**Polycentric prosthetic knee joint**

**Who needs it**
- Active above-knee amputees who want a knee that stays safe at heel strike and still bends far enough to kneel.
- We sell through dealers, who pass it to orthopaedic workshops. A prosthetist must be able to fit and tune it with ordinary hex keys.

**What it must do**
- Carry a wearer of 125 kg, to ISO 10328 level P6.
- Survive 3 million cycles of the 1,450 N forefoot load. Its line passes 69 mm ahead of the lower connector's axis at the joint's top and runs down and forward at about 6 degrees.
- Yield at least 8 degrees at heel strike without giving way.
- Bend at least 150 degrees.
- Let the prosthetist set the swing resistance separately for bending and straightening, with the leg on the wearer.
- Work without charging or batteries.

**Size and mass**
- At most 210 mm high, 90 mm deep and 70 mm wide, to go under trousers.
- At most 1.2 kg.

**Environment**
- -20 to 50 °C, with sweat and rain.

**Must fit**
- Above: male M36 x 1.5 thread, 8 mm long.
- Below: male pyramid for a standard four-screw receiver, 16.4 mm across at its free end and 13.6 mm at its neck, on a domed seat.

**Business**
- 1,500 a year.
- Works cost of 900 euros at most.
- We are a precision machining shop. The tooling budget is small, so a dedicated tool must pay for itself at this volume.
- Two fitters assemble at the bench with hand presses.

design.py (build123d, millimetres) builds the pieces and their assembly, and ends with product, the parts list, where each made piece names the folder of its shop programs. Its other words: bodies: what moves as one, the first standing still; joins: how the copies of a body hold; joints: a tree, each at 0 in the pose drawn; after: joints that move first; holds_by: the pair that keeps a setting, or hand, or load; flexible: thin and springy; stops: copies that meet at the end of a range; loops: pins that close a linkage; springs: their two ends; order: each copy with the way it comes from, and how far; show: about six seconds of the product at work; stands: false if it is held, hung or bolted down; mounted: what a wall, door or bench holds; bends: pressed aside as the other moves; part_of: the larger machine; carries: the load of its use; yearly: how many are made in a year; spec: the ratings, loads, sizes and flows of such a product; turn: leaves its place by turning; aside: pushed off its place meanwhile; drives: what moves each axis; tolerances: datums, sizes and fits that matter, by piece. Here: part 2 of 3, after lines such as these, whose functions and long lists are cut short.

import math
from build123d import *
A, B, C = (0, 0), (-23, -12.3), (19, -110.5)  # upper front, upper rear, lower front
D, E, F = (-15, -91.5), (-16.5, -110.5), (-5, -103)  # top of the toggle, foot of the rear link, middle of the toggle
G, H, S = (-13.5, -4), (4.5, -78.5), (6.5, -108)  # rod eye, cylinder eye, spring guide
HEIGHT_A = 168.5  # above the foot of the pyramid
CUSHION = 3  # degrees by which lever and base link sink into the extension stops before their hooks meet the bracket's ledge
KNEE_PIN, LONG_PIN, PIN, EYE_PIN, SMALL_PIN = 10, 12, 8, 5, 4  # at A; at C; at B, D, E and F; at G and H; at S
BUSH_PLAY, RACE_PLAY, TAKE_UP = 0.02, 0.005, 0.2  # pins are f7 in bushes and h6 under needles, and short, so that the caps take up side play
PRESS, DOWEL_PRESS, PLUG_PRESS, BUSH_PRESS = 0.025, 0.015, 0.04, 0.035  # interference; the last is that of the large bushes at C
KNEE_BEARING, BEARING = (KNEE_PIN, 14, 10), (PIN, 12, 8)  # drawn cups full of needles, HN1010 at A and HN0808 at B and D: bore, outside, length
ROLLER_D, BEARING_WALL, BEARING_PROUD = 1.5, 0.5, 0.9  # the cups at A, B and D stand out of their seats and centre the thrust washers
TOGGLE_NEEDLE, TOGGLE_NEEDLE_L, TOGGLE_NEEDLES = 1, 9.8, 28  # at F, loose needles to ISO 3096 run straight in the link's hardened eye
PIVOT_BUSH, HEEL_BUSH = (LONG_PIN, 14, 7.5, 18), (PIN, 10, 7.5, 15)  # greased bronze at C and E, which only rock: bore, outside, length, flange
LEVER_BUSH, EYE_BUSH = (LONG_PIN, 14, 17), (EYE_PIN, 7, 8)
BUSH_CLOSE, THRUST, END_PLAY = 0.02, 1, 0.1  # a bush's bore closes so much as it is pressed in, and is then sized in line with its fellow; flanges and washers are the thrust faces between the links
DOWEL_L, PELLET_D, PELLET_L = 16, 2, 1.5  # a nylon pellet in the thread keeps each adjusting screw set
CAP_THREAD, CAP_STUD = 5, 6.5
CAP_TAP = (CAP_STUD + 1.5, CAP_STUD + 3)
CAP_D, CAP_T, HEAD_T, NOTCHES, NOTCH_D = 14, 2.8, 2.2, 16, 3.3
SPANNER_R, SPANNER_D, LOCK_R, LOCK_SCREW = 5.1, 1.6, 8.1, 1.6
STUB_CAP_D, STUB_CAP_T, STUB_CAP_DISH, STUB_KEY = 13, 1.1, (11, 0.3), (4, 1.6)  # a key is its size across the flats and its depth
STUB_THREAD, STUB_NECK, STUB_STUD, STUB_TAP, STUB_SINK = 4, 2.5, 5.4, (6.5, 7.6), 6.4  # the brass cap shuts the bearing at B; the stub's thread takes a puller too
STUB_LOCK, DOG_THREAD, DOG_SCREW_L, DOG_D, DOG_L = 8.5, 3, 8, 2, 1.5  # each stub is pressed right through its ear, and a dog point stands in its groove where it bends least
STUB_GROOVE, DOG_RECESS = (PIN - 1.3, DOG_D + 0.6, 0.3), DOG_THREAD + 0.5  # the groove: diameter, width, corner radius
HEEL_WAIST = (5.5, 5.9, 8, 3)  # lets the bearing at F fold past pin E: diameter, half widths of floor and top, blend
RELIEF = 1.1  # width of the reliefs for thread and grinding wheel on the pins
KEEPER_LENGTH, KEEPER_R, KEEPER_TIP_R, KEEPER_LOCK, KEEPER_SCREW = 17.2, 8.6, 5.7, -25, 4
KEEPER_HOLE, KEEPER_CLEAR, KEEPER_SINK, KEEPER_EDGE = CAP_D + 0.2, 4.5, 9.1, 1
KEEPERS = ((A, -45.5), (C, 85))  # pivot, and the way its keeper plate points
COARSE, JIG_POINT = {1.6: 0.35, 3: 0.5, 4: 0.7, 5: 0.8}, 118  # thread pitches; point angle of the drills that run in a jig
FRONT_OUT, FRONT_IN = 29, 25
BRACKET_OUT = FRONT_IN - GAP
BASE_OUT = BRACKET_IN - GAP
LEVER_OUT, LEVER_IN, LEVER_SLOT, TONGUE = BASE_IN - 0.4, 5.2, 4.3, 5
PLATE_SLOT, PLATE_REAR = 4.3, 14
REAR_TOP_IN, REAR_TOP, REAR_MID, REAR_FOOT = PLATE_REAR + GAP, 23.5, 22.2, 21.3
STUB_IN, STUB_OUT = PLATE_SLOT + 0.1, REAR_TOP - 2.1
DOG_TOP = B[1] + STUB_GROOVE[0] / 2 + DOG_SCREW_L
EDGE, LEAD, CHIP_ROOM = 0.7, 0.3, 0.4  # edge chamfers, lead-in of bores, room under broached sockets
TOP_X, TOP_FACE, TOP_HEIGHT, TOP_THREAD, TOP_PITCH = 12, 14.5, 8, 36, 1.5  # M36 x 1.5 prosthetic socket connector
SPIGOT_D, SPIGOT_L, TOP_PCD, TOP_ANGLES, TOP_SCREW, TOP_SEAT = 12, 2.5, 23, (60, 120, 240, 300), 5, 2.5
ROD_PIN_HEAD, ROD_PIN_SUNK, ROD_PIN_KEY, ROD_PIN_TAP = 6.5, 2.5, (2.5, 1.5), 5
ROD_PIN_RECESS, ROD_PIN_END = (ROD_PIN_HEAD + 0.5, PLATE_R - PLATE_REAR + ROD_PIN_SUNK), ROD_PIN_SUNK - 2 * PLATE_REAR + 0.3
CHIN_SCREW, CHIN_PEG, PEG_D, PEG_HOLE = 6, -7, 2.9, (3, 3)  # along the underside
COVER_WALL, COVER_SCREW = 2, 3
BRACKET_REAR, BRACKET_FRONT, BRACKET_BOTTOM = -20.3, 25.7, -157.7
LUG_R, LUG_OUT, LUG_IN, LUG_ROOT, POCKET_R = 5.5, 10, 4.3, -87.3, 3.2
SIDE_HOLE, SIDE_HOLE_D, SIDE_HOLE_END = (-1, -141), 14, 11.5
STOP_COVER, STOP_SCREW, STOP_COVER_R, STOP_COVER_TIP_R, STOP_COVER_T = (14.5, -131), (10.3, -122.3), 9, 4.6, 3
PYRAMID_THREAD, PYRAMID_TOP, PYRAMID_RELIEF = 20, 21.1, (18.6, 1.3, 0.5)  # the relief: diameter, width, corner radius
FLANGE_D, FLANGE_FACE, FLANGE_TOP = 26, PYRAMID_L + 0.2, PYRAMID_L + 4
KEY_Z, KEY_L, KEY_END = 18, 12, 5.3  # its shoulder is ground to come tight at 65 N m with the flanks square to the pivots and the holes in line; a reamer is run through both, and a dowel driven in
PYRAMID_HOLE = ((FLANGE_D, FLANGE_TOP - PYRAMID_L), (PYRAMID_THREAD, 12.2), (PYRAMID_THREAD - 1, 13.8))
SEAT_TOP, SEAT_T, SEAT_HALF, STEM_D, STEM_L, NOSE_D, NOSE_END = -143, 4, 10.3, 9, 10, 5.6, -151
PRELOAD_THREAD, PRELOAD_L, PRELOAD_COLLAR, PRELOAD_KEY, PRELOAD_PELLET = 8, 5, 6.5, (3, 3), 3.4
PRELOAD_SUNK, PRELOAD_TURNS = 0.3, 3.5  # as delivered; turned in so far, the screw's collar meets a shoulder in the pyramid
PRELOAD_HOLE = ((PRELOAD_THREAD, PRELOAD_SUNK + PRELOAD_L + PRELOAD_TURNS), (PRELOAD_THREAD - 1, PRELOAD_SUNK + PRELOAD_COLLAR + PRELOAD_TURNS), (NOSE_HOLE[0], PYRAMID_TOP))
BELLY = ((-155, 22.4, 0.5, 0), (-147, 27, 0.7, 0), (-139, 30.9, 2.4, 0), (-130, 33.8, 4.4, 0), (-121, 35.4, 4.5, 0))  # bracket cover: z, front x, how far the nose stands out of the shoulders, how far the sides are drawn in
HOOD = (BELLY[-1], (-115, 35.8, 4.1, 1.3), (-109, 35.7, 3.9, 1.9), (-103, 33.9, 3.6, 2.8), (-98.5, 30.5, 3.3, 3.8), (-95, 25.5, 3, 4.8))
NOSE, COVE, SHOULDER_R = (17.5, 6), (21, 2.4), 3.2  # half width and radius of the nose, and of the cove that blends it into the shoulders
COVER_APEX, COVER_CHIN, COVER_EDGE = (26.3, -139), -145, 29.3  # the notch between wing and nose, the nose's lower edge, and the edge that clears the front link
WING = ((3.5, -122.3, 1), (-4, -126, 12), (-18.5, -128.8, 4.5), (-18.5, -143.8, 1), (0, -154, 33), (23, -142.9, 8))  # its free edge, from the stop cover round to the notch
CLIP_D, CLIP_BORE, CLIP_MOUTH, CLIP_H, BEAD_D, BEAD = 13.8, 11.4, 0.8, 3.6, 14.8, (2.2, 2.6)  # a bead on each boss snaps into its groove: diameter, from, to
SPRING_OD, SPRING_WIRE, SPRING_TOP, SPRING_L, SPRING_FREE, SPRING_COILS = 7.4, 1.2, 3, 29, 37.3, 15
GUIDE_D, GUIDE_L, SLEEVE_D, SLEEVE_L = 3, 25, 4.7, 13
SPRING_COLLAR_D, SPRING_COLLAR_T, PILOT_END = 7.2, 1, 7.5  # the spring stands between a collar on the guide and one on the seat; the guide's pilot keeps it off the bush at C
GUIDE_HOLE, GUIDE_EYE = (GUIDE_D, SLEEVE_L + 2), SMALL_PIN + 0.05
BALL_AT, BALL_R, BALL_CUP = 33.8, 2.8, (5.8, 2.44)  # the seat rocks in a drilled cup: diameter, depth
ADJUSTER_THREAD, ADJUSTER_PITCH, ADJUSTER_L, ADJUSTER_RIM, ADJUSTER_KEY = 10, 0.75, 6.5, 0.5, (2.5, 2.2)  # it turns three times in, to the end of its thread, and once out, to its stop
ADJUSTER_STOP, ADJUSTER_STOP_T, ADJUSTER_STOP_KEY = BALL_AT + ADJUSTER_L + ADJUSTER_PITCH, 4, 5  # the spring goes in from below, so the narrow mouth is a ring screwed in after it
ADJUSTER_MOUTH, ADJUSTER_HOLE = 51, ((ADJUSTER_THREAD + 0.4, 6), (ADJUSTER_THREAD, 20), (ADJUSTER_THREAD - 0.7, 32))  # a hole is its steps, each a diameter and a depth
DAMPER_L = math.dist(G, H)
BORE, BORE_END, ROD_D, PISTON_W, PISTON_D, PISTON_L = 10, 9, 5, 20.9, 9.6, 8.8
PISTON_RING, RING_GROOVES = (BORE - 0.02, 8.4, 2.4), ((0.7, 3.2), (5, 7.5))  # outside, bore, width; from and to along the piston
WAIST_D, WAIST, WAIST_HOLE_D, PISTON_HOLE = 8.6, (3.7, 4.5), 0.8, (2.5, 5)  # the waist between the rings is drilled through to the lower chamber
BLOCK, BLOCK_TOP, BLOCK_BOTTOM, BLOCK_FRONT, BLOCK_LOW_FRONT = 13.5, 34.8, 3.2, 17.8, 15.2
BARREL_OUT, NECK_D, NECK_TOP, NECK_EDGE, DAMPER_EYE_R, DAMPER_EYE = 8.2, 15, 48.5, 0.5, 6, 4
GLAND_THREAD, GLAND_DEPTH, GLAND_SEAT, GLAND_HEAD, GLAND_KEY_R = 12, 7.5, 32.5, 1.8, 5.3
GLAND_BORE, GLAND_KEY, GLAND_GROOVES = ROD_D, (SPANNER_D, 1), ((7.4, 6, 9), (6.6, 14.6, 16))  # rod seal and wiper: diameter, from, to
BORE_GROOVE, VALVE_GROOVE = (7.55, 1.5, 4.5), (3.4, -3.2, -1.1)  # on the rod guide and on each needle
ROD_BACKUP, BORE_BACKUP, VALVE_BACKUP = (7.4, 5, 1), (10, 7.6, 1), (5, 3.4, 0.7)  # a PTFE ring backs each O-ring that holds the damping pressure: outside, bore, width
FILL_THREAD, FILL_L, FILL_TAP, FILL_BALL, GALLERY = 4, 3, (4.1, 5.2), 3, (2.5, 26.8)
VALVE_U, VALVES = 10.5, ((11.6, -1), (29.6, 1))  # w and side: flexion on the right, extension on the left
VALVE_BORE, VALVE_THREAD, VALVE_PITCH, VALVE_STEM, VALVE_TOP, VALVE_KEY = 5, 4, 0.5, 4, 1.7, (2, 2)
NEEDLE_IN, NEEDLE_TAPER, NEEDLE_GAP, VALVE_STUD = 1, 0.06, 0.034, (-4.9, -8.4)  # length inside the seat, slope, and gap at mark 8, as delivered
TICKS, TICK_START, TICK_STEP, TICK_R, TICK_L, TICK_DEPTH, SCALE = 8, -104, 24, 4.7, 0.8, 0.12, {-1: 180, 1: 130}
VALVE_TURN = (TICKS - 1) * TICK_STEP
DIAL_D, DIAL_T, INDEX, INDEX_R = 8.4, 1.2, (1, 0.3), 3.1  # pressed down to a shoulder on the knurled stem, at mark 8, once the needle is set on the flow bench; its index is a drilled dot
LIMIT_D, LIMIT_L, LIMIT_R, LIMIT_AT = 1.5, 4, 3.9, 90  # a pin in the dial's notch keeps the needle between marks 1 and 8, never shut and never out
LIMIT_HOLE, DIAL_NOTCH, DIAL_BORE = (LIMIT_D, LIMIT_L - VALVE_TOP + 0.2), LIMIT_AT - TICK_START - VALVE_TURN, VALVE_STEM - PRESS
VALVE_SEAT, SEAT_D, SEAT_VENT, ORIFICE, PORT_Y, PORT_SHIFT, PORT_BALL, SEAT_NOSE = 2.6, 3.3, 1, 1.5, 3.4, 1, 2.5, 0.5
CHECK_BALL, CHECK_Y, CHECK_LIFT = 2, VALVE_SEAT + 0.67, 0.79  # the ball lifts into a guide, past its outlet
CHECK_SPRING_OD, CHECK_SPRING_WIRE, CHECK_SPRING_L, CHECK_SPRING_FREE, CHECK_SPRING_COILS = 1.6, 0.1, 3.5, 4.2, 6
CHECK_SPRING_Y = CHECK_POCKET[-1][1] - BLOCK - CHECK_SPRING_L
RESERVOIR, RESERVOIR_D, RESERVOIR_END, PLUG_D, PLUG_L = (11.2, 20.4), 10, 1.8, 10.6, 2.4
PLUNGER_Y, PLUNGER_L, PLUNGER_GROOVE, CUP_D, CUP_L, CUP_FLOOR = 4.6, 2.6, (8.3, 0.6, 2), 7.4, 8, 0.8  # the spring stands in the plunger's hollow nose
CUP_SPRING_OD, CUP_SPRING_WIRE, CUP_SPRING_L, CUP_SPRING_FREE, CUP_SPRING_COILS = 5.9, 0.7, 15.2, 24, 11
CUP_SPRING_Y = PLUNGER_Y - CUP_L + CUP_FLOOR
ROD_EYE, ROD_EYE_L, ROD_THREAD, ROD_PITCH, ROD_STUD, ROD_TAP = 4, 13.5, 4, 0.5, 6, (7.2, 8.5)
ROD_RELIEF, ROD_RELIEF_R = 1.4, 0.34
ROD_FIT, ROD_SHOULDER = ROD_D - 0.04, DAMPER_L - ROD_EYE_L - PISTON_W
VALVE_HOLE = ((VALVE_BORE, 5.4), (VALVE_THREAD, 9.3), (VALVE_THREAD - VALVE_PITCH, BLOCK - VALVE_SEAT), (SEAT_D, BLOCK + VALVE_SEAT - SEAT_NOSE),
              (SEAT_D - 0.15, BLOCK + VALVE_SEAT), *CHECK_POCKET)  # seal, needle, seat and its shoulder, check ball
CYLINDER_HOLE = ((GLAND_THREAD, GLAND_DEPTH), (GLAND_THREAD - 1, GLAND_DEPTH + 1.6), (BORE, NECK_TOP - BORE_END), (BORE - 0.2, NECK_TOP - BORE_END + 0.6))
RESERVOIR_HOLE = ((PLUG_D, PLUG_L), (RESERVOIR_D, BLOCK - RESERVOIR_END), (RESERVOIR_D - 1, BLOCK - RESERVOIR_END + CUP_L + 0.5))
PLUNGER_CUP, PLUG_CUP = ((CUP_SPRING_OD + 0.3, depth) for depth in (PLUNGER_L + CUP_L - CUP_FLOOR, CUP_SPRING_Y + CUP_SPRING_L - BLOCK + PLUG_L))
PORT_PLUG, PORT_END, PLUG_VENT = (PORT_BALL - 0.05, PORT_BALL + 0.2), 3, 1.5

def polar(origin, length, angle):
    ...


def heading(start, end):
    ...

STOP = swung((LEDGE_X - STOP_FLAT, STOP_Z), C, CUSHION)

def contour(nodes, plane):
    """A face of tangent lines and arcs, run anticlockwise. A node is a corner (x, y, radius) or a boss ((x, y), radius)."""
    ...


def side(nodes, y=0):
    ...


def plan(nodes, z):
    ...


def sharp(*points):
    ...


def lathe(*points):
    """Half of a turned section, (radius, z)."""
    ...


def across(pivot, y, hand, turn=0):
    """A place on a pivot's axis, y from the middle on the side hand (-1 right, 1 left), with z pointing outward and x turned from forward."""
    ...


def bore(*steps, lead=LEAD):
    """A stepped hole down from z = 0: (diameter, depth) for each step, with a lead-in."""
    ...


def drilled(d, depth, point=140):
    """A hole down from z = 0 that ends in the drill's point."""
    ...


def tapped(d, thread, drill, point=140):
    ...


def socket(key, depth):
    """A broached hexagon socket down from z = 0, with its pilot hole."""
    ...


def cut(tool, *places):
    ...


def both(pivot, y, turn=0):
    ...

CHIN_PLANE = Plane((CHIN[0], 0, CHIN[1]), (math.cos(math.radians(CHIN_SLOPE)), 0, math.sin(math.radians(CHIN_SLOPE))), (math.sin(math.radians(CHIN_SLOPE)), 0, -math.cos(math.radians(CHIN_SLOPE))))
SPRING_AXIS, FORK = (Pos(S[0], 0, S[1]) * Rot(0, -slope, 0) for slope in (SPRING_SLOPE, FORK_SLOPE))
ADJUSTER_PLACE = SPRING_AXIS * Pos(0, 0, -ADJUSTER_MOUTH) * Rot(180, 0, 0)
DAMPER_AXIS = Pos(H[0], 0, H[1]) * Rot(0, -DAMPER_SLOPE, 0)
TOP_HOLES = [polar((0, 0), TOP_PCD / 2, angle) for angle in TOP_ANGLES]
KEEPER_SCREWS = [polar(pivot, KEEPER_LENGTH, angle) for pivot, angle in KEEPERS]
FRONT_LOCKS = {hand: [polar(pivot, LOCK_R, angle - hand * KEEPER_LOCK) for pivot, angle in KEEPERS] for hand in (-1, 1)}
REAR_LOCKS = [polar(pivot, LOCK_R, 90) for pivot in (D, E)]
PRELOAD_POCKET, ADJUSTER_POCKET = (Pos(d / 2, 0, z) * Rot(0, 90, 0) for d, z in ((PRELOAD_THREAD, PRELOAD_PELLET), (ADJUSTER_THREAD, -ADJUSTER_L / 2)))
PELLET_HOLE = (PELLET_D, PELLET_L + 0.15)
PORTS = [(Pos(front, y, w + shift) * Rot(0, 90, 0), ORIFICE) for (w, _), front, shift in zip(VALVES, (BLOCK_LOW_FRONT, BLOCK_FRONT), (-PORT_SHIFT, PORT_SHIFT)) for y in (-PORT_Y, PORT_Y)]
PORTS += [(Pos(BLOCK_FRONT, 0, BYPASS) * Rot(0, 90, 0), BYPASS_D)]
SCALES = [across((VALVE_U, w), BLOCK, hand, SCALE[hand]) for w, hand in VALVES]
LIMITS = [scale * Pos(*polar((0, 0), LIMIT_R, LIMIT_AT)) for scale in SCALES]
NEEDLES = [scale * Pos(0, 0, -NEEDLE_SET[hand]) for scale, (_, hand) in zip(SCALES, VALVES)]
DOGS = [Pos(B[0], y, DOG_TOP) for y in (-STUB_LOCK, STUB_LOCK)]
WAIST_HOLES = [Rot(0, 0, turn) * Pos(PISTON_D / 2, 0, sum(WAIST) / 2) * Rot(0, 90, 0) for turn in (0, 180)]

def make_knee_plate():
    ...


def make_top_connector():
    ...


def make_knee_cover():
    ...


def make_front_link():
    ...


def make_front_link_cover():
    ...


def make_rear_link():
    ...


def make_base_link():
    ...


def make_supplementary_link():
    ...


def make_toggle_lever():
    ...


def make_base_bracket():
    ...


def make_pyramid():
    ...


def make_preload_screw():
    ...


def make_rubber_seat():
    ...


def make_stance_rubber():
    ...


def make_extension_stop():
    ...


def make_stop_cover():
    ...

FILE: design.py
def belly(inset):
    """The bracket cover's skin, or the room inside it: a nose between two shoulders, and sides that flare rearward for draft."""
    rows, rings, flare = (*BELLY, *HOOD[1:]), [], math.tan(math.radians(0.6))
    for k, (z, x, proud, drawn_in) in enumerate(rows):
        below, above = rows[max(k - 1, 0)], rows[min(k + 1, len(rows) - 1)]
        x -= inset * math.hypot(1, (above[1] - below[1]) / (above[0] - below[0]))
        half, narrower = BRACKET_OUT + 0.1 + COVER_WALL - inset - drawn_in, drawn_in + inset * math.tan(math.atan2(proud, COVE[0] - NOSE[0]) / 2)
        shoulder = x - proud - 0.2
        left = ((x, NOSE[0] - narrower, NOSE[1] - inset), (x - proud, COVE[0] - narrower, COVE[1] + inset), (shoulder, half - (shoulder - 25) * flare, SHOULDER_R - inset), (-30, half + 55 * flare, 0))
        rings.append(plan((*((u, -y, r) for u, y, r in left[::-1]), *left), z))
    with BuildPart() as skin:
        loft(rings[:len(BELLY)])
        loft(rings[len(BELLY) - 1:])
    return skin.part


def bracket_cover_clips():
    r = CLIP_D / 2
    with BuildPart() as clips:
        for place in both(SIDE_HOLE, BRACKET_OUT):
            add(place * Solid.revolve(lathe((0, 1), (r, 1), (r, 0.3 - BEAD[0]), (BEAD_D / 2, -BEAD[0]), (BEAD_D / 2, -BEAD[1]), (r - 0.2, -CLIP_H), (0, -CLIP_H)), 360, Axis.Z))
    return clips.part


def bracket_cover_trim():
    """What the cover keeps of its skin, in side view."""
    with BuildSketch(Plane.XZ) as trim:
        add(contour((*WING, (*COVER_APEX, 0.6), (COVER_APEX[0], COVER_CHIN, 0), (40, COVER_CHIN, 0), (40, -96, 0), (24, -96, 0), (24, -101, 0), (COVER_EDGE, -106.8, 3), (COVER_EDGE, -117, 5),
                     (23, -121.6, 3), (18.7, -121.6, 0), (18.7, -124, 0), (6, -124, 0)), Plane.XY))
        add(contour(((STOP_COVER, STOP_COVER_R + 0.3), (STOP_SCREW, STOP_COVER_TIP_R + 0.3)), Plane.XY), mode=Mode.SUBTRACT)
    return trim.sketch


def wing_bevel():
    """What the bevel takes off the free edge of the right wing."""
    ends = [(*polar(start[:2], 25, heading(start, end)), 0) for start, end in ((WING[-1], COVER_APEX), (WING[1], WING[0]))]
    y = BRACKET_OUT + COVER_WALL - 0.4
    with BuildPart() as bevel:
        extrude(side(sharp((-25, -160), (COVER_EDGE, -160), (COVER_EDGE, -118), (-25, -118)), -y), amount=1.1)
        extrude(Face(side((*WING[1:], *ends), -y).outer_wire().offset_2d(0.2, Kind.INTERSECTION)), amount=1.1, dir=(0, -1, 0), taper=45, mode=Mode.SUBTRACT)
    return bevel.part


def make_bracket_cover():
    with BuildPart() as cover:
        add(belly(0))
        add(belly(COVER_WALL) - bracket_cover_clips(), mode=Mode.SUBTRACT)
        extrude(bracket_cover_trim(), amount=30, both=True, mode=Mode.INTERSECT)
        add([wing_bevel(), wing_bevel().mirror(Plane.XZ)], mode=Mode.SUBTRACT)
        cut(bore((CLIP_BORE, BRACKET_OUT / 2), lead=CLIP_MOUTH), *both(SIDE_HOLE, BRACKET_OUT + COVER_WALL + 0.5))
        with BuildSketch(Plane.YZ.offset(24)), Locations((0, -127)):
            Ellipse(6.5, 13)
        extrude(amount=20, mode=Mode.SUBTRACT)
    return cover.part


def make_keeper_plate():
    with BuildPart() as keeper:
        extrude(plan((((0, 0), KEEPER_R), ((KEEPER_LENGTH, 0), KEEPER_TIP_R)), 0), amount=CAP_T)
        fillet(keeper.edges().group_by(Axis.Z)[-1], KEEPER_EDGE)
        with Locations((0, 0, CAP_T)):
            Hole(KEEPER_HOLE / 2)
        with Locations((*polar((0, 0), LOCK_R, KEEPER_LOCK), CAP_T)):
            Hole(NOTCH_D / 2)
        with Locations((KEEPER_LENGTH, 0, CAP_T)):
            CounterSinkHole(KEEPER_CLEAR / 2, KEEPER_SINK / 2, counter_sink_angle=90)
    return keeper.part


def make_notched_cap():
    r, stud = CAP_D / 2, CAP_THREAD / 2
    with BuildPart() as cap:
        revolve(lathe((0, -CAP_STUD), (stud - 0.6, -CAP_STUD), (stud, 0.6 - CAP_STUD), (stud, -1.5), (stud - 0.6, -1.5), (stud - 0.6, 0), (r, 0), (r, CAP_T - 0.4), (r - 0.4, CAP_T), (0, CAP_T)), Axis.Z)
        with Locations((0, 0, CAP_T)):
            with PolarLocations(LOCK_R, NOTCHES):
                Hole(NOTCH_D / 2)
            with PolarLocations(SPANNER_R, 2, 180 / NOTCHES):
                Hole(SPANNER_D / 2)
    return cap.part


def capped_pin(d):
    r, half = d / 2, FRONT_OUT - TAKE_UP / 2
    with BuildPart() as pin:
        revolve(lathe((0, -half), (r - 0.4, -half), (r, 0.4 - half), (r, half - 0.4), (r - 0.4, half), (0, half)), Axis.Z)
        cut(bore((CAP_THREAD, CAP_TAP[0]), (CAP_THREAD - COARSE[CAP_THREAD], half + 1), lead=0), Pos(0, 0, half), Rot(180, 0, 0) * Pos(0, 0, half))
    return pin.part


def make_knee_pin():
    return capped_pin(KNEE_PIN - RACE_PLAY)


def make_long_pin():
    return capped_pin(LONG_PIN - BUSH_PLAY)


def pin_with_head(d):
    r, head, end = d / 2, CAP_D / 2, TAKE_UP - 2 * REAR_FOOT
    with BuildPart() as pin:
        revolve(lathe((0, end), (r - 0.4, end), (r, end + 0.4), (r, -RELIEF), (r - 0.2, -RELIEF), (r - 0.2, 0), (head, 0), (head, HEAD_T - 0.7), (head - 0.7, HEAD_T), (0, HEAD_T)), Axis.Z)
        cut(tapped(CAP_THREAD, *CAP_TAP), Pos(0, 0, end) * Rot(180, 0, 0))
        with Locations((0, 0, HEAD_T)), PolarLocations(SPANNER_R, 2):
            Hole(SPANNER_D / 2, HEAD_T)
    return pin.part


def make_headed_pin():
    return pin_with_head(PIN - RACE_PLAY)


def make_heel_pin():
    waist, floor, top, blend = HEEL_WAIST
    with BuildPart() as pin:
        add(pin_with_head(PIN - BUSH_PLAY))
        revolve(side(((PIN / 2, -top - REAR_FOOT, 0), (PIN / 2, top - REAR_FOOT, 0), (waist / 2, floor - REAR_FOOT, blend), (waist / 2, -floor - REAR_FOOT, blend))), Axis.Z, mode=Mode.SUBTRACT)
    return pin.part


def make_stub_pin():
    r, (root, width, corner) = (PIN - RACE_PLAY) / 2, STUB_GROOVE
    low, high = STUB_LOCK - width / 2, STUB_LOCK + width / 2
    with BuildPart() as pin:
        revolve(side((*sharp((0, STUB_IN), (r - LEAD, STUB_IN), (r, STUB_IN + 0.6), (r, low)), (root / 2, low, corner), (root / 2, high, corner), *sharp((r - 0.1, high), (r, high + LEAD), (r, STUB_OUT - 0.2), (r - 0.2, STUB_OUT), (0, STUB_OUT)))), Axis.Z)
        cut(tapped(STUB_THREAD, *STUB_TAP) + drilled(STUB_SINK, 1, 90).moved(Pos(0, 0, 1)), Pos(0, 0, STUB_OUT))
    return pin.part


def make_stub_cap():
    r, t, seat, spigot = STUB_CAP_D / 2, STUB_THREAD / 2, STUB_OUT - REAR_TOP, PIN / 2 - 0.2
    cone, neck, end = STUB_SINK / 2 - 0.1, t - 0.45, seat - STUB_STUD
    with BuildPart() as cap:
        revolve(lathe((0, end), (neck, end), (t, end + 0.45), (t, seat - STUB_NECK), (neck, seat - STUB_NECK), (neck, seat + neck - cone), (cone, seat), (spigot, seat), (spigot, -STUB_CAP_T),
                      (r, -STUB_CAP_T), (r, -0.2), (r - 0.2, 0), (0, 0)), Axis.Z)
        cut(bore(STUB_CAP_DISH, lead=0), Pos(0, 0, 0))
        cut(socket(*STUB_KEY), Pos(0, 0, -STUB_CAP_DISH[1]))
    return cap.part


def make_rod_pin():
    r, head, end = (EYE_PIN - BUSH_PLAY) / 2, ROD_PIN_HEAD / 2, ROD_PIN_END
    with BuildPart() as pin:
        revolve(lathe((0, end), (r - 0.5, end), (r, end + 0.5), (r, 0), (head, 0), (head, ROD_PIN_SUNK - 0.4), (head - 0.4, ROD_PIN_SUNK), (0, ROD_PIN_SUNK)), Axis.Z)
        cut(socket(*ROD_PIN_KEY), Pos(0, 0, ROD_PIN_SUNK))
    return pin.part


def plain_pin(d, half):
    with BuildPart() as pin:
        Cylinder(d / 2, 2 * half)
        chamfer(pin.edges().filter_by(GeomType.CIRCLE), LEAD)
    return pin.part


def make_toggle_pin():
    return plain_pin(PIN - RACE_PLAY, LEVER_OUT)


def make_cylinder_pin():
    return plain_pin(EYE_PIN - BUSH_PLAY, LUG_OUT)


def bush(inner, outer, length, flange=0, press=PRESS):
    """A turned bush for an H7 seat, down from its outer face."""
    r = (outer + press) / 2
    collar = ((r, -THRUST), (flange / 2, -THRUST), (flange / 2, 0)) if flange else ((r, -LEAD), (r - LEAD, 0))
    with BuildPart() as sleeve:
        revolve(lathe((0, -length), (r - 0.2, -length), (r, 0.6 - length), *collar, (0, 0)), Axis.Z)
        cut(bore((inner + BUSH_CLOSE, length), lead=0.2), Pos(0, 0, 0), Pos(0, 0, -length) * Rot(180, 0, 0))
    return sleeve.part


def make_pivot_bush():
    return bush(*PIVOT_BUSH, press=BUSH_PRESS)


def make_heel_bush():
    return bush(*HEEL_BUSH)


def make_lever_bush():
    return bush(*LEVER_BUSH, press=BUSH_PRESS)


def make_eye_bush():
    return bush(*EYE_BUSH)


def make_knee_washer():
    return tube(KNEE_BEARING[1] + 3.5, KNEE_BEARING[1] + END_PLAY, THRUST)


def make_thrust_washer():
    return tube(BEARING[1] + 3.5, BEARING[1] + END_PLAY, THRUST)


def make_spring_guide():
    r = SPRING_COLLAR_D / 2
    with BuildPart() as guide:
        with BuildSketch(Plane.XZ):
            with BuildLine():
                Polyline((0, r), (0, -GUIDE_L), (GUIDE_D / 2 - 0.4, -GUIDE_L), (GUIDE_D / 2 - 0.03, 0.4 - GUIDE_L), (GUIDE_D / 2 - 0.03, -PILOT_END - 1), (SLEEVE_D / 2, -PILOT_END), (SLEEVE_D / 2, -SPRING_TOP), (r, -SPRING_TOP), (r, 0))
                RadiusArc((r, 0), (0, r), -r)
            make_face()
        revolve(axis=Axis.Z)
        with Locations(across((0, 0), 0, 1)):
            Cylinder(GUIDE_EYE / 2, 3 * r, mode=Mode.SUBTRACT)
    return guide.part


def make_spring_seat():
    flange = BALL_AT - SPRING_TOP - SPRING_L
    with BuildPart() as seat:
        with BuildSketch(Plane.XZ):
            with BuildLine():
                Polyline((0, -BALL_R), (0, flange + SLEEVE_L), (SLEEVE_D / 2 - 0.3, flange + SLEEVE_L), (SLEEVE_D / 2, flange + SLEEVE_L - 0.3), (SLEEVE_D / 2, flange), (SPRING_COLLAR_D / 2, flange), (SPRING_COLLAR_D / 2, flange - SPRING_COLLAR_T), (BALL_R, flange - SPRING_COLLAR_T), (BALL_R, 0))
                RadiusArc((BALL_R, 0), (0, -BALL_R), BALL_R)
            make_face()
        revolve(axis=Axis.Z)
        cut(drilled(*GUIDE_HOLE), Pos(0, 0, flange + SLEEVE_L))
    return seat.part


def make_spring_adjuster():
    r = ADJUSTER_THREAD / 2
    with BuildPart() as screw:
        revolve(lathe((0, -ADJUSTER_L), (r - 0.7, -ADJUSTER_L), (r, 0.7 - ADJUSTER_L), (r, ADJUSTER_RIM - 0.7), (r - 0.7, ADJUSTER_RIM), (0, ADJUSTER_RIM)), Axis.Z)
        cut(drilled(*BALL_CUP), Pos(0, 0, ADJUSTER_RIM))
        cut(socket(*ADJUSTER_KEY), Pos(0, 0, -ADJUSTER_L) * Rot(180, 0, 0))
        cut(drilled(*PELLET_HOLE, JIG_POINT), ADJUSTER_POCKET)
    return screw.part


def make_adjuster_stop():
    r, t = ADJUSTER_THREAD / 2, ADJUSTER_STOP_T
    with BuildPart() as ring:
        revolve(lathe((0, 0), (r - 0.5, 0), (r, 0.5), (r, t - 0.5), (r - 0.5, t), (0, t)), Axis.Z)
        cut(socket(ADJUSTER_STOP_KEY, t), Pos(0, 0, t))
    return ring.part


def seal_lead(d, depth):
    """The 30 degree cone under a counterbore that leads an O-ring into its bore."""
    return Solid.revolve(lathe((0, -depth), (d / 2, -depth), (d / 2 - 1, -depth - 1 / math.tan(math.radians(30))), (0, -depth - 1 / math.tan(math.radians(30)))), 360, Axis.Z)

def make_cylinder_body():
    outline = (((0, 0), DAMPER_EYE_R), (DAMPER_EYE_R + 0.5, BLOCK_BOTTOM, 2.2), (13.3, BLOCK_BOTTOM, 0.8), (BLOCK_LOW_FRONT, 9, 3), (BLOCK_LOW_FRONT, 14.6, 2.2), (BLOCK_FRONT, 17, 2), (BLOCK_FRONT, BLOCK_TOP, 3.8), (-10, BLOCK_TOP, 0), (-10, 19, 0))
    with BuildPart() as body:
        extrude(plan((((0, 0), BARREL_OUT), (5.5, -BLOCK, 2), (20, -BLOCK, 0), (20, BLOCK, 0), (5.5, BLOCK, 2)), -8), amount=50)
        extrude(side(outline), amount=BLOCK + 1, both=True, mode=Mode.INTERSECT)
        for hand in (-1, 1):  # room for the bracket's lugs
            extrude(side(((-12, -8, 0), (20, -8, 0), (20, BLOCK_BOTTOM, 0), (7, BLOCK_BOTTOM, 0), (3, 6.5, 4), (-12, 6.5, 0)), hand * DAMPER_EYE), amount=12, dir=(0, hand, 0), mode=Mode.SUBTRACT)
        with Locations((0, 0, BLOCK_TOP)):
            Cylinder(NECK_D / 2, NECK_TOP - BLOCK_TOP, align=(Align.CENTER, Align.CENTER, Align.MIN))
        chamfer(body.edges().group_by(Axis.Z)[-1], NECK_EDGE)
        cut(bore(*CYLINDER_HOLE, lead=0), Pos(0, 0, NECK_TOP))
        cut(seal_lead(*CYLINDER_HOLE[1]), Pos(0, 0, NECK_TOP))
        cut(bore((EYE_BUSH[1], DAMPER_EYE + 1)), *both((0, 0), DAMPER_EYE))
        for port, d in PORTS:
            cut(bore(PORT_PLUG, (d, port.position.X - PORT_END), lead=0), port)
        cut(bore(*VALVE_HOLE), *SCALES)
        cut(bore(LIMIT_HOLE, lead=0), *LIMITS)
        for scale in SCALES:
            with BuildSketch(Plane(scale)):  # marks 1 to 8
                with PolarLocations(TICK_R, TICKS, TICK_START, TICK_STEP * TICKS):
                    SlotOverall(TICK_L, 2 * TICK_DEPTH)
            extrude(amount=-TICK_DEPTH, mode=Mode.SUBTRACT)
        cut(bore(*RESERVOIR_HOLE) + seal_lead(*RESERVOIR_HOLE[0]), across(RESERVOIR, BLOCK, 1))
        cut(tapped(FILL_THREAD, *FILL_TAP, JIG_POINT) + drilled(*GALLERY, JIG_POINT), Pos(VALVE_U, 0, BLOCK_BOTTOM) * Rot(180, 0, 0))  # gallery from valve to valve through the reservoir
    return body.part


def make_piston_rod():
    r, p, t, top, root = ROD_FIT / 2, PISTON_D / 2, ROD_THREAD / 2, ROD_SHOULDER, ROD_THREAD / 2 - 0.35
    with BuildPart() as rod:
        revolve(side((*sharp((0, 0), (p - 0.2, 0), (p, 0.2), (p, PISTON_L - 0.2), (p - 0.2, PISTON_L), (r, PISTON_L), (r, top - 0.6), (r - 0.2, top)), (root, top, ROD_RELIEF_R), (root, top + ROD_RELIEF, ROD_RELIEF_R),
                      *sharp((t, top + ROD_RELIEF), (t, top + ROD_STUD - 0.35), (root, top + ROD_STUD), (0, top + ROD_STUD)))), Axis.Z)
        for d, (low, high) in (*((PISTON_RING[1] - 0.04, span) for span in RING_GROOVES), (WAIST_D, WAIST)):
            revolve(lathe((d / 2, low), (BORE, low), (BORE, high), (d / 2, high)), Axis.Z, mode=Mode.SUBTRACT)
        cut(drilled(*PISTON_HOLE, JIG_POINT), Rot(180, 0, 0))
        cut(bore((WAIST_HOLE_D, PISTON_D / 2), lead=0), *WAIST_HOLES)
    return rod.part


def make_rod_eye():
    with BuildPart() as eye:
        extrude(side((((0, 0), DAMPER_EYE_R), (-3.6, -ROD_EYE_L, 0.5), (3.6, -ROD_EYE_L, 0.5))), amount=ROD_EYE, both=True)
        cut(bore((EYE_BUSH[1], ROD_EYE + 1)), *both((0, 0), ROD_EYE))
        cut(bore((ROD_THREAD, ROD_TAP[0]), lead=0) + drilled(ROD_THREAD - ROD_PITCH, ROD_TAP[1], JIG_POINT), Pos(0, 0, -ROD_EYE_L) * Rot(180, 0, 0))
    return eye.part


def make_rod_guide():
    r, t, b, head, neck = BORE / 2 - 0.025, GLAND_THREAD / 2, GLAND_BORE / 2, NECK_D / 2 - 0.5, NECK_TOP - GLAND_SEAT
    start, top, (root, low, high) = neck - GLAND_DEPTH + 1, neck + GLAND_HEAD, BORE_GROOVE
    with BuildPart() as gland:
        revolve(lathe((b, 0), (r - 0.4, 0), (r, 0.4), (r, low), (root / 2, low), (root / 2, high), (r, high), (r, start), (t - 0.7, start), (t, start + 0.7), (t, neck - 1.5), (t - 0.7, neck - 1.5), (t - 0.7, neck),
                      (head, neck), (head, top - 0.4), (head - 0.4, top), (b, top)), Axis.Z)
        for d, low, high in GLAND_GROOVES:
            with Locations((0, 0, (low + high) / 2)):
                Cylinder(d / 2, high - low, mode=Mode.SUBTRACT)
        with PolarLocations(GLAND_KEY_R, 2):
            add(Pos(0, 0, top) * drilled(*GLAND_KEY, JIG_POINT), mode=Mode.SUBTRACT)
    return gland.part


def make_needle_valve():
    r, t, stem, (root, low, high) = VALVE_BORE / 2 - 0.025, VALVE_THREAD / 2, VALVE_STEM / 2, VALVE_GROOVE
    (start, end), tip, point = VALVE_STUD, VALVE_SEAT - BLOCK - NEEDLE_IN, ORIFICE / 2 - NEEDLE_GAP - NEEDLE_IN * NEEDLE_TAPER
    with BuildPart() as valve:
        revolve(lathe((0, tip), (point, tip), (point + (end - tip) * NEEDLE_TAPER, end), (t - 0.35, end), (t, end + 0.35), (t, start), (t - 0.55, start), (t - 0.55, -3.9), (r - 0.2, -3.9), (r, -3.7), (r, low), (root / 2, low), (root / 2, high), (r, high), (r, VALVE_TOP - DIAL_T),
                      (stem, VALVE_TOP - DIAL_T), (stem, VALVE_TOP - 0.2), (stem - 0.2, VALVE_TOP), (0, VALVE_TOP)), Axis.Z)
        cut(socket(*VALVE_KEY), Pos(0, 0, VALVE_TOP))
    return valve.part


def make_valve_dial():
    with BuildPart() as dial:
        with BuildSketch():
            Circle(DIAL_D / 2)
            Circle(DIAL_BORE / 2, mode=Mode.SUBTRACT)
            SlotArc(Edge.make_circle(LIMIT_R, start_angle=DIAL_NOTCH, end_angle=DIAL_NOTCH + VALVE_TURN), LIMIT_D + 0.06, mode=Mode.SUBTRACT)
        extrude(amount=-DIAL_T)
        cut(drilled(*INDEX, JIG_POINT), Pos(INDEX_R, 0, 0))
    return dial.part


def make_valve_seat():
    r, nose = (SEAT_D + PRESS) / 2, SEAT_D / 2 - 0.12
    half = ((r - 0.35, 0.8), (r, 0.8), (r, VALVE_SEAT - SEAT_NOSE - 0.2), (nose, VALVE_SEAT - SEAT_NOSE), (nose, VALVE_SEAT), (ORIFICE / 2, VALVE_SEAT))
    with BuildPart() as seat:
        revolve(lathe(*((x, -z) for x, z in half[::-1]), *half), Axis.Z)
        Cylinder(SEAT_VENT / 2, SEAT_D, rotation=(0, 90, 0), mode=Mode.SUBTRACT)  # to the gallery
    return seat.part


def make_plunger():
    r, nose, (groove, low, high) = RESERVOIR_D / 2 - 0.025, CUP_D / 2, PLUNGER_GROOVE
    with BuildPart() as plunger:
        revolve(lathe((0, -CUP_L), (nose - 0.3, -CUP_L), (nose, 0.3 - CUP_L), (nose, 0), (r - 0.15, 0), (r, 0.15), (r, low), (groove / 2, low), (groove / 2, high), (r, high),
                      (r, PLUNGER_L - 0.15), (r - 0.15, PLUNGER_L), (0, PLUNGER_L)), Axis.Z)
        cut(bore(PLUNGER_CUP, lead=0), Pos(0, 0, PLUNGER_L))
    return plunger.part


def make_reservoir_plug():
    r = (PLUG_D + PLUG_PRESS) / 2
    with BuildPart() as plug:
        revolve(lathe((PLUG_VENT / 2, -PLUG_L), (r - 0.2, -PLUG_L), (r, 0.4 - PLUG_L), (r, -0.2), (r - 0.2, 0), (PLUG_VENT / 2, 0)), Axis.Z)  # the hole vents the room behind the plunger
        cut(bore(PLUG_CUP, lead=0), Pos(0, 0, -PLUG_L) * Rot(180, 0, 0))
    return plug.part


def tube(outer, inner, length):
    with BuildPart() as ring:
        with BuildSketch():
            Circle(outer / 2)
            Circle(inner / 2, mode=Mode.SUBTRACT)
        extrude(amount=length)
    return ring.part


def make_extension_spring():
    return tube(SPRING_OD, SPRING_OD - 2 * SPRING_WIRE, SPRING_L)


def make_reservoir_spring():
    return tube(CUP_SPRING_OD, CUP_SPRING_OD - 2 * CUP_SPRING_WIRE, CUP_SPRING_L)


def make_check_spring():
    return tube(CHECK_SPRING_OD, CHECK_SPRING_OD - 2 * CHECK_SPRING_WIRE, CHECK_SPRING_L)


# Bought parts
def make_bearing_cup(inner, outer, length):
    with BuildPart() as cup:
        Cylinder(outer / 2, length)
        fillet(cup.edges().filter_by(GeomType.CIRCLE), 0.8 * BEARING_WALL)  # drawn and rolled over
        Cylinder(outer / 2 - BEARING_WALL, length - 2 * BEARING_WALL, mode=Mode.SUBTRACT)
        Cylinder(inner / 2 + 0.2 * ROLLER_D, length, mode=Mode.SUBTRACT)  # the lips keep the needles in
    return cup.part


def make_bearing_needles(inner, outer, length):
    middle, room = (inner + ROLLER_D) / 2, length - 2 * BEARING_WALL - 0.2
    with BuildPart() as needles:
        Cylinder(middle + 0.1 * ROLLER_D, room)
        Cylinder(middle - 0.1 * ROLLER_D, room, mode=Mode.SUBTRACT)
        with PolarLocations(middle, int(2 * math.pi * middle / ROLLER_D)):
            Cylinder(ROLLER_D / 2 - 0.01, room - 0.4)
    return needles.part


def make_toggle_needles():
    middle = (PIN + TOGGLE_NEEDLE) / 2
    with BuildPart() as needles:
        Cylinder(middle + 0.1 * TOGGLE_NEEDLE, TOGGLE_NEEDLE_L - 0.4)
        Cylinder(middle - 0.1 * TOGGLE_NEEDLE, TOGGLE_NEEDLE_L, mode=Mode.SUBTRACT)
        with PolarLocations(middle, TOGGLE_NEEDLES):
            Cylinder((TOGGLE_NEEDLE - RACE_PLAY) / 2, TOGGLE_NEEDLE_L)
    return needles.part


def make_dowel(d, length):
    lead = 0.63
    with BuildPart() as pin:
        with Locations((0, 0, lead)):
            Cylinder(d / 2, length - lead, align=(Align.CENTER, Align.CENTER, Align.MIN))
        fillet(pin.edges().sort_by(Axis.Z)[-1], 0.08 * d)
        Cone(d / 2 - lead * math.tan(math.radians(15)), d / 2, lead, align=(Align.CENTER, Align.CENTER, Align.MIN))
    return pin.part


def make_spring_pin(d, length):
    with BuildPart() as pin:
        add(tube(d + PLUG_PRESS, 0.6 * d, length))
        Box(d, 0.1 * d, 3 * length, align=(Align.MIN, Align.CENTER, Align.CENTER), mode=Mode.SUBTRACT)  # the slit
    return pin.part


def make_piston_ring():
    with BuildPart() as ring:
        add(tube(*PISTON_RING))
        with Locations((0, 0, PISTON_RING[2] / 2)):
            Box(BORE, 0.1, BORE, align=(Align.MAX, Align.CENTER, Align.CENTER), mode=Mode.SUBTRACT)  # the stepped joint, which faces away from the ports
    return ring.part


def make_backup_ring(outer, inner, width):
    with BuildPart() as ring:
        add(tube(outer, inner, width))
        with Locations(Pos(0, outer / 2, width / 2) * Rot(0, 60, 0)):
            Box(0.05, outer, 5 * width, mode=Mode.SUBTRACT)  # the scarf
    return ring.part


def make_pellet():
    with BuildPart() as pellet:
        Cylinder((PELLET_D + PLUG_PRESS) / 2, PELLET_L, align=(Align.CENTER, Align.CENTER, Align.MIN))
    return pellet.part


def make_o_ring(inner, cord):
    with BuildPart() as ring:
        Torus((inner + cord) / 2, cord / 2)
    return ring.part


def make_ball(d):
    with BuildPart() as ball:
        Sphere(d / 2)
    return ball.part


def make_screw(d, length, head, key):
    """A socket screw; head is its outline (radius, z), from the shank outward."""
    top = head[-1][1]
    with BuildPart() as screw:
        revolve(lathe((0, -length), (0.4 * d, -length), (d / 2, 0.1 * d - length), *head, (0, top)), Axis.Z)
        with BuildSketch(Plane.XY.offset(top)):
            RegularPolygon(key / 2, 6, major_radius=False)
        extrude(amount=-0.4 * d, mode=Mode.SUBTRACT)
    return screw.part


def make_cap_screw(d, length, head, key):
    return make_screw(d, length, ((d / 2, 0), (head / 2, 0), (head / 2, 0.9 * d), (head / 2 - 0.07 * d, d)), key)


def make_button_screw(length):
    return make_screw(3, length, ((1.5, 0), (2.85, 0), (2.85, 0.3), (2.3, 1.1), (1.3, 1.65)), 2)


def make_keeper_screw():
    return make_screw(KEEPER_SCREW, 6, ((2, -2.48), (4.48, 0)), 2.5)


def make_dog_screw():
    with BuildPart() as screw:
        add(make_set_screw(DOG_THREAD, DOG_SCREW_L - DOG_L))
        with Locations((0, 0, -DOG_SCREW_L)):
            Cylinder(DOG_D / 2, DOG_L, align=(Align.CENTER, Align.CENTER, Align.MIN))
    return screw.part


def make_set_screw(d, length):
    return make_screw(d, length, ((d / 2, 0),), d / 2)


HANDS = (-1, 1)
UP = Pos(0, 0, HEIGHT_A)
DAMPER, SPRING, PRELOAD = UP * DAMPER_AXIS, UP * SPRING_AXIS, Pos(0, 0, PRELOAD_SUNK)


def on(pivot, y, hand, turn=0):
    return UP * across(pivot, y, hand, turn)


KNEE_CUPS = both(A, BRACKET_OUT + BEARING_PROUD - KNEE_BEARING[2] / 2)
CUPS = [*both(B, REAR_TOP_IN - BEARING_PROUD + BEARING[2] / 2), *both(D, BASE_OUT + BEARING_PROUD - BEARING[2] / 2)]
CAP_TURNS = (4, -1)  # notches between the lock screw and the spanner holes, at A and C

if __name__ == "__main__":
    keeper, cap, pellet = make_keeper_plate(), make_notched_cap(), make_pellet()
    dial, limit_pin, check_spring, piston_ring = make_valve_dial(), make_spring_pin(LIMIT_D, LIMIT_L), make_check_spring(), make_piston_ring()
    stub_pin, stub_cap, dog_screw, stop, stop_cover = make_stub_pin(), make_stub_cap(), make_dog_screw(), make_extension_stop(), make_stop_cover()
    knee_cup, knee_needles, cup, needles = (make(*size) for size in (KNEE_BEARING, BEARING) for make in (make_bearing_cup, make_bearing_needles))
    knee_washer, washer, pivot_bush, heel_bush, eye_bush = make_knee_washer(), make_thrust_washer(), make_pivot_bush(), make_heel_bush(), make_eye_bush()
    valve, valve_seat, valve_ring, valve_backup, check_ball, port_ball = make_needle_valve(), make_valve_seat(), make_o_ring(3.5, 1), make_backup_ring(*VALVE_BACKUP), make_ball(CHECK_BALL), make_ball(PORT_BALL)
    top_screw, lock_screw, keeper_screw, cover_screw = make_cap_screw(TOP_SCREW, 10, 8.5, 4), make_cap_screw(LOCK_SCREW, 3, 3, 1.5), make_keeper_screw(), make_button_screw(8)
    assembly = Compound(children=[
        UP * make_base_bracket(),  # Base bracket-1
        UP * make_bracket_cover(),  # Bracket cover-1
        Pos(0, 0, 0) * make_pyramid(),  # Pyramid-1
        Pos(-KEY_END, 0, KEY_Z) * Rot(0, -90, 0) * make_dowel(SMALL_PIN, KEY_L),  # Key dowel-1
        PRELOAD * make_preload_screw(),  # Preload screw-1
        *[place * Pos(0, 0, -PELLET_HOLE[1]) * pellet for place in (PRELOAD * PRELOAD_POCKET, SPRING * Pos(0, 0, -BALL_AT) * ADJUSTER_POCKET)],  # Lock pellet
        UP * Pos(0, 0, SEAT_TOP) * make_rubber_seat(),  # Rubber seat-1
        UP * Pos(0, 0, SEAT_TOP) * make_stance_rubber(),  # Stance rubber-1
        *[on(STOP, BRACKET_OUT, hand, CUSHION) * stop for hand in HANDS],  # Extension stop
        *[on(STOP_COVER, BRACKET_OUT, hand, heading(STOP_COVER, STOP_SCREW)) * stop_cover for hand in HANDS],  # Stop cover
        *[on(STOP_SCREW, BRACKET_OUT + STOP_COVER_T - 1.3, hand) * cover_screw for hand in HANDS],  # Cover screw
        UP * make_base_link(),  # Base link-1
        UP * make_toggle_lever(),  # Toggle lever-1
        UP * make_supplementary_link(),  # Supplementary link-1
        on(C, LEVER_BUSH[2] / 2, -1) * make_lever_bush(),  # Lever bush-1
        on(F, 0, 1) * make_toggle_pin(),  # Toggle pin-1
        on(F, 0, 1) * make_toggle_needles(),  # Toggle needles-1
        on(S, -DOWEL_L / 2, -1) * make_dowel(SMALL_PIN, DOWEL_L),  # Dowel-1
        SPRING * make_spring_guide(),  # Spring guide-1
        SPRING * Pos(0, 0, -SPRING_TOP - SPRING_L) * make_extension_spring(),  # Extension spring-1
        SPRING * Pos(0, 0, -BALL_AT) * make_spring_seat(),  # Spring seat-1
        SPRING * Pos(0, 0, -BALL_AT) * make_spring_adjuster(),  # Spring adjuster-1
        SPRING * Pos(0, 0, -ADJUSTER_STOP - ADJUSTER_STOP_T) * make_adjuster_stop(),  # Adjuster stop-1
        UP * make_rear_link(),  # Rear link-1
        on(D, REAR_FOOT, -1, 18) * make_headed_pin(),  # Headed pin-1
        on(E, REAR_FOOT, -1, -16) * make_heel_pin(),  # Heel pin-1
        *[on(B, 0, hand) * stub_pin for hand in HANDS],  # Stub pin
        *[on(B, REAR_TOP, hand) * stub_cap for hand in HANDS],  # Stub cap
        *[UP * dog * dog_screw for dog in DOGS],  # Dog screw
        UP * make_front_link(),  # Front link-1
        UP * make_front_link_cover(),  # Front link cover-1
        on(A, 0, 1) * make_knee_pin(),  # Knee pin-1
        on(C, 0, 1) * make_long_pin(),  # Long pin-1
        *[on(pivot, FRONT_OUT, hand, turn) * keeper for hand in HANDS for pivot, turn in KEEPERS],  # Keeper plate
        *[on(at, FRONT_OUT + CAP_T - 0.07, hand) * keeper_screw for hand in HANDS for at in KEEPER_SCREWS],  # Keeper screw
        *[on(pivot, FRONT_OUT, hand, turn) * Rot(0, 0, KEEPER_LOCK + k * 360 / NOTCHES) * cap for hand in HANDS for (pivot, turn), k in zip(KEEPERS, CAP_TURNS)],  # Notched cap
        *[on(pivot, REAR_FOOT, 1, 90) * cap for pivot in (D, E)],  # Notched cap
        *[on(at, FRONT_OUT, hand) * lock_screw for hand in HANDS for at in FRONT_LOCKS[hand]],  # Lock screw
        *[on(at, REAR_FOOT, 1) * lock_screw for at in REAR_LOCKS],  # Lock screw
        UP * make_knee_plate(),  # Knee plate-1
        UP * CHIN_PLANE.location * make_knee_cover(),  # Knee cover-1
        UP * CHIN_PLANE.location * Pos(CHIN_SCREW, 0, COVER_WALL) * cover_screw,  # Cover screw-3
        UP * Pos(TOP_X, 0, TOP_FACE) * make_top_connector(),  # Top connector-1
        *[UP * Pos(TOP_X + x, y, TOP_FACE + TOP_SEAT) * top_screw for x, y in TOP_HOLES],  # Top screw
        on(G, PLATE_REAR - ROD_PIN_SUNK, -1) * make_rod_pin(),  # Rod pin-1
        *[UP * place * knee_cup for place in KNEE_CUPS],  # Knee bearing cup
        *[UP * place * knee_needles for place in KNEE_CUPS],  # Knee bearing needles
        *[on(A, BRACKET_OUT, hand) * knee_washer for hand in HANDS],  # Knee washer
        *[UP * place * cup for place in CUPS],  # Bearing cup
        *[UP * place * needles for place in CUPS],  # Bearing needles
        *[on(pivot, y, hand) * washer for pivot, y in ((B, REAR_TOP_IN - THRUST), (D, BASE_OUT)) for hand in HANDS],  # Thrust washer
        *[on(C, y + THRUST, hand) * pivot_bush for y in (BRACKET_OUT, BASE_OUT) for hand in HANDS],  # Pivot bush
        *[on(E, BASE_OUT + THRUST, hand) * heel_bush for hand in HANDS],  # Heel bush
        on(H, 0, 1) * make_cylinder_pin(),  # Cylinder pin-1
        DAMPER * make_cylinder_body(),  # Cylinder body-1
        DAMPER * Pos(0, 0, PISTON_W) * make_piston_rod(),  # Piston rod-1
        *[DAMPER * Pos(0, 0, PISTON_W + (sum(span) - PISTON_RING[2]) / 2) * piston_ring for span in RING_GROOVES],  # Piston ring
        DAMPER * Pos(0, 0, DAMPER_L) * make_rod_eye(),  # Rod eye-1
        *[on(pivot, EYE_BUSH[2] / 2, -1) * eye_bush for pivot in (H, G)],  # Eye bush
        DAMPER * Pos(0, 0, GLAND_SEAT) * make_rod_guide(),  # Rod guide-1
        DAMPER * Pos(0, 0, GLAND_SEAT + BORE_GROOVE[1] + 1) * make_o_ring(7.5, 1.5),  # Bore seal-1
        DAMPER * Pos(0, 0, GLAND_SEAT + BORE_GROOVE[2] - BORE_BACKUP[2]) * make_backup_ring(*BORE_BACKUP),  # Bore back-up ring-1
        DAMPER * Pos(0, 0, GLAND_SEAT + GLAND_GROOVES[0][1] + 1) * make_o_ring(4.8, 1.5),  # Rod seal-1
        DAMPER * Pos(0, 0, GLAND_SEAT + GLAND_GROOVES[0][2] - ROD_BACKUP[2]) * make_backup_ring(*ROD_BACKUP),  # Rod back-up ring-1
        DAMPER * Pos(0, 0, GLAND_SEAT + sum(GLAND_GROOVES[1][1:]) / 2) * make_o_ring(4.8, 1),  # Rod wiper-1
        *[DAMPER * place * valve for place in NEEDLES],  # Needle valve
        *[DAMPER * place * Pos(0, 0, VALVE_TOP) * Rot(0, 0, TICK_START + VALVE_TURN) * dial for place in NEEDLES],  # Valve dial
        *[DAMPER * place * Pos(0, 0, -LIMIT_HOLE[1]) * limit_pin for place in LIMITS],  # Limit pin
        *[DAMPER * place * Pos(0, 0, VALVE_GROOVE[1] + 0.7) * valve_ring for place in NEEDLES],  # Valve seal
        *[DAMPER * place * Pos(0, 0, VALVE_GROOVE[2] - VALVE_BACKUP[2]) * valve_backup for place in NEEDLES],  # Valve back-up ring
        *[DAMPER * across((VALVE_U, w), CHECK_Y, -hand) * check_ball for w, hand in VALVES],  # Check ball
        *[DAMPER * across((VALVE_U, w), CHECK_SPRING_Y, -hand) * check_spring for w, hand in VALVES],  # Check spring
        *[DAMPER * across((VALVE_U, w), 0, hand, 90) * valve_seat for w, hand in VALVES],  # Valve seat
        *[DAMPER * port * Pos(0, 0, -1.5) * port_ball for port, _ in PORTS],  # Port ball
        DAMPER * Pos(VALVE_U, 0, BLOCK_BOTTOM) * Rot(180, 0, 0) * make_set_screw(FILL_THREAD, FILL_L),  # Fill plug-1
        DAMPER * Pos(VALVE_U, 0, BLOCK_BOTTOM + FILL_L + FILL_BALL / 2) * make_ball(FILL_BALL),  # Fill ball-1
        DAMPER * across(RESERVOIR, PLUNGER_Y, 1) * make_plunger(),  # Plunger-1
        DAMPER * across(RESERVOIR, PLUNGER_Y + sum(PLUNGER_GROOVE[1:]) / 2, 1) * make_o_ring(8.2, 1),  # Plunger seal-1
        DAMPER * across(RESERVOIR, CUP_SPRING_Y, 1) * make_reservoir_spring(),  # Reservoir spring-1
        DAMPER * across(RESERVOIR, BLOCK, 1) * make_reservoir_plug(),  # Reservoir plug-1
    ])


def at(pivot, y=0):
    return [pivot[0], y, pivot[1] + HEIGHT_A]


def way(place, axis=(0, 0, 1)):
    return list((place * Pos(*axis)).position - place.position)


def copies(name, *numbers):
    return [f"{name}-{n}" for n in numbers]


def thread(male, d, pitch, start, end, place=Location()):
    return {"male": male, "d": d, "pitch": pitch, "from": list((place * Pos(0, 0, start)).position), "to": list((place * Pos(0, 0, end)).position)}


def made(folder, material, finish, *threads):
    return {"folder": folder, "material": material, "finish": finish, **({"threads": list(threads)} if threads else {})}


def in_damper(at, y=0, hand=1):
    return list((DAMPER * across(at, y, hand)).position)


def put(names, direction, travel):
    return {"put": names if isinstance(names, list) else [names], "from": list(direction), "travel": travel}


def pair(name, right, left, travel):
    return [put(copies(name, *right), RIGHT, travel), put(copies(name, *left), LEFT, travel)]


def bearings(*numbers, name="Bearing"):
    return [f"{name} {half}-{n}" for n in numbers for half in ("cup", "needles")]


def bearing_steps(right, left, name="Bearing"):
    return [put(bearings(n, name=name), side, 12) for n, side in ((right, RIGHT), (left, LEFT))]


RIGHT, LEFT, FORE, AFT, ABOVE, BELOW = (0, -1, 0), (0, 1, 0), (1, 0, 0), (-1, 0, 0), (0, 0, 1), (0, 0, -1)
UP_DAMPER, DOWN_DAMPER, DAMPER_FORE, DOWN_SPRING, CHIN_OUT = way(DAMPER), way(DAMPER, BELOW), way(DAMPER, FORE), way(SPRING, BELOW), list(CHIN_PLANE.z_dir)
TITANIUM, ALLOY = "titanium grade 2", "aluminium 7075-T6"
TOUGH_STEEL, PLATED = "alloy steel 42CrMo4", "#8a8078 nickel"
PIN_STEEL, RACE_STEEL, STAINLESS, BRONZE = "stainless steel 420", "case-hardening steel 16MnCr5", "stainless steel 303", "phosphor bronze"
BLACK, BLUE = "#1d1822 paint", "#1f5580 plastic"
ANODISED, BLASTED = "#1f1b24 anodised", "#8a8078 titanium"
VALVE_NAMES, CHECK_NAMES, PORT_BALLS = ("flexion valve", "extension valve"), ("lower check", "upper check"), copies("Port ball", *range(1, len(PORTS) + 1))
PRESSED = {"Base bracket-1": [*copies("Pivot bush", 1, 2), "Cylinder pin-1", "Key dowel-1"], "Base link-1": [*copies("Pivot bush", 3, 4), *copies("Heel bush", 1, 2)],
           "Knee plate-1": [*copies("Knee bearing cup", 1, 2), *copies("Stub pin", 1, 2)], "Rear link-1": copies("Bearing cup", 1, 2), "Supplementary link-1": copies("Bearing cup", 3, 4),
           "Toggle lever-1": ["Lever bush-1", "Toggle pin-1", "Dowel-1"], "Preload screw-1": ["Lock pellet-1"], "Spring adjuster-1": ["Lock pellet-2"], "Rod eye-1": ["Eye bush-2"],
           "Cylinder body-1": ["Eye bush-1", *PORT_BALLS, *copies("Valve seat", 1, 2), *copies("Limit pin", 1, 2), "Reservoir plug-1"], **{f"Needle valve-{n}": [f"Valve dial-{n}"] for n in (1, 2)}}
CHAMBERS = [in_damper((0, VALVES[0][0])), in_damper((ROD_D / 2 + 1, GLAND_SEAT - 1))]  # under the piston, and on the rod's side

product = {
    "name": "Polycentric six-bar hydraulic prosthetic knee joint",
    "yearly": 1500,
    "part_of": "above-knee prosthesis", "stands": False, "mounted": ["Pyramid-1"],
    "pieces": {
        "Base bracket": made("base_bracket", ALLOY, ANODISED, thread(False, PYRAMID_THREAD, 1, FLANGE_TOP - HEIGHT_A, BRACKET_BOTTOM + PYRAMID_HOLE[1][1]),
                             thread(False, ADJUSTER_THREAD, ADJUSTER_PITCH, -ADJUSTER_HOLE[0][1], -ADJUSTER_HOLE[1][1], ADJUSTER_PLACE)),
        "Bracket cover": made("bracket_cover", "TPU", "#26242a plastic"),

        "Pyramid": made("pyramid", PIN_STEEL, "stainless steel", thread(True, PYRAMID_THREAD, 1, FLANGE_TOP + PYRAMID_RELIEF[1], PYRAMID_TOP), thread(False, PRELOAD_THREAD, 1, 0, PRELOAD_HOLE[0][1])),
        "Preload screw": made("preload_screw", STAINLESS, "stainless steel", thread(True, PRELOAD_THREAD, 1, 0, PRELOAD_L)),
        "Rubber seat": made("rubber_seat", TOUGH_STEEL, "nickel"),
        "Stance rubber": made("stance_rubber", "rubber NR", "black rubber"),  # the hard grade, for a wearer of 125 kg: 95 Shore A
        "Extension stop": made("extension_stop", "rubber NBR", "black rubber"),  # 90 Shore A
        "Stop cover": made("stop_cover", "PA6-GF30", "#17141a plastic"),
        "Base link": made("base_link", "titanium grade 5", BLASTED),  # a hard stamp on the heel would bring grade 2 to its yield
        "Toggle lever": made("toggle_lever", TOUGH_STEEL, PLATED),
        "Supplementary link": made("supplementary_link", RACE_STEEL, PLATED),
        "Spring guide": made("spring_guide", STAINLESS, "stainless steel"),
        "Extension spring": made("extension_spring", "spring steel", "#c8641e paint"),
        "Spring seat": made("spring_seat", "brass C360", "brass"),
        "Spring adjuster": made("spring_adjuster", "brass C360", "brass", thread(True, ADJUSTER_THREAD, ADJUSTER_PITCH, -ADJUSTER_L, ADJUSTER_RIM)),
        "Adjuster stop": made("adjuster_stop", STAINLESS, "blackened steel", thread(True, ADJUSTER_THREAD, ADJUSTER_PITCH, 0, ADJUSTER_STOP_T)),
        "Rear link": made("rear_link", ALLOY, ANODISED),
        **{name: made(folder, RACE_STEEL, "nickel", thread(False, CAP_THREAD, 0.8, 0, CAP_TAP[0], Pos(0, 0, TAKE_UP - 2 * REAR_FOOT)))
           for name, folder in (("Headed pin", "headed_pin"), ("Heel pin", "heel_pin"))},
        "Stub pin": made("stub_pin", RACE_STEEL, "chrome", thread(False, STUB_THREAD, COARSE[STUB_THREAD], STUB_OUT, STUB_OUT - STUB_TAP[0])),
        "Stub cap": made("stub_cap", "brass C360", "brass", thread(True, STUB_THREAD, COARSE[STUB_THREAD], STUB_OUT - REAR_TOP - STUB_NECK, STUB_OUT - REAR_TOP - STUB_STUD)),
        "Front link": made("front_link", TITANIUM, BLACK),
        "Front link cover": made("front_link_cover", "ABS", BLUE),
        **{name: made(folder, steel, finish, *(thread(False, CAP_THREAD, 0.8, 0, -hand * CAP_TAP[0], Pos(0, 0, hand * (FRONT_OUT - TAKE_UP / 2))) for hand in HANDS))
           for name, folder, steel, finish in (("Knee pin", "knee_pin", RACE_STEEL, "chrome"), ("Long pin", "long_pin", PIN_STEEL, "ground steel"))},
        "Keeper plate": made("keeper_plate", "aluminium 6061-T6", "aluminium"),
        "Notched cap": made("notched_cap", STAINLESS, "stainless steel", thread(True, CAP_THREAD, 0.8, -1.5, -CAP_STUD)),
        "Knee plate": made("knee_plate", ALLOY, ANODISED, thread(False, EYE_PIN, COARSE[EYE_PIN], 0, -ROD_PIN_TAP, across(G, PLATE_REAR, 1)),
                           *(thread(False, DOG_THREAD, COARSE[DOG_THREAD], 0, B[1] + PIN / 2 - DOG_TOP, dog) for dog in DOGS)),
        "Knee cover": made("knee_cover", "ABS", BLUE),
        "Top connector": made("top_connector", STAINLESS, "stainless steel", thread(True, TOP_THREAD, TOP_PITCH, 0, TOP_HEIGHT)),
        "Toggle pin": made("toggle_pin", RACE_STEEL, "chrome"),
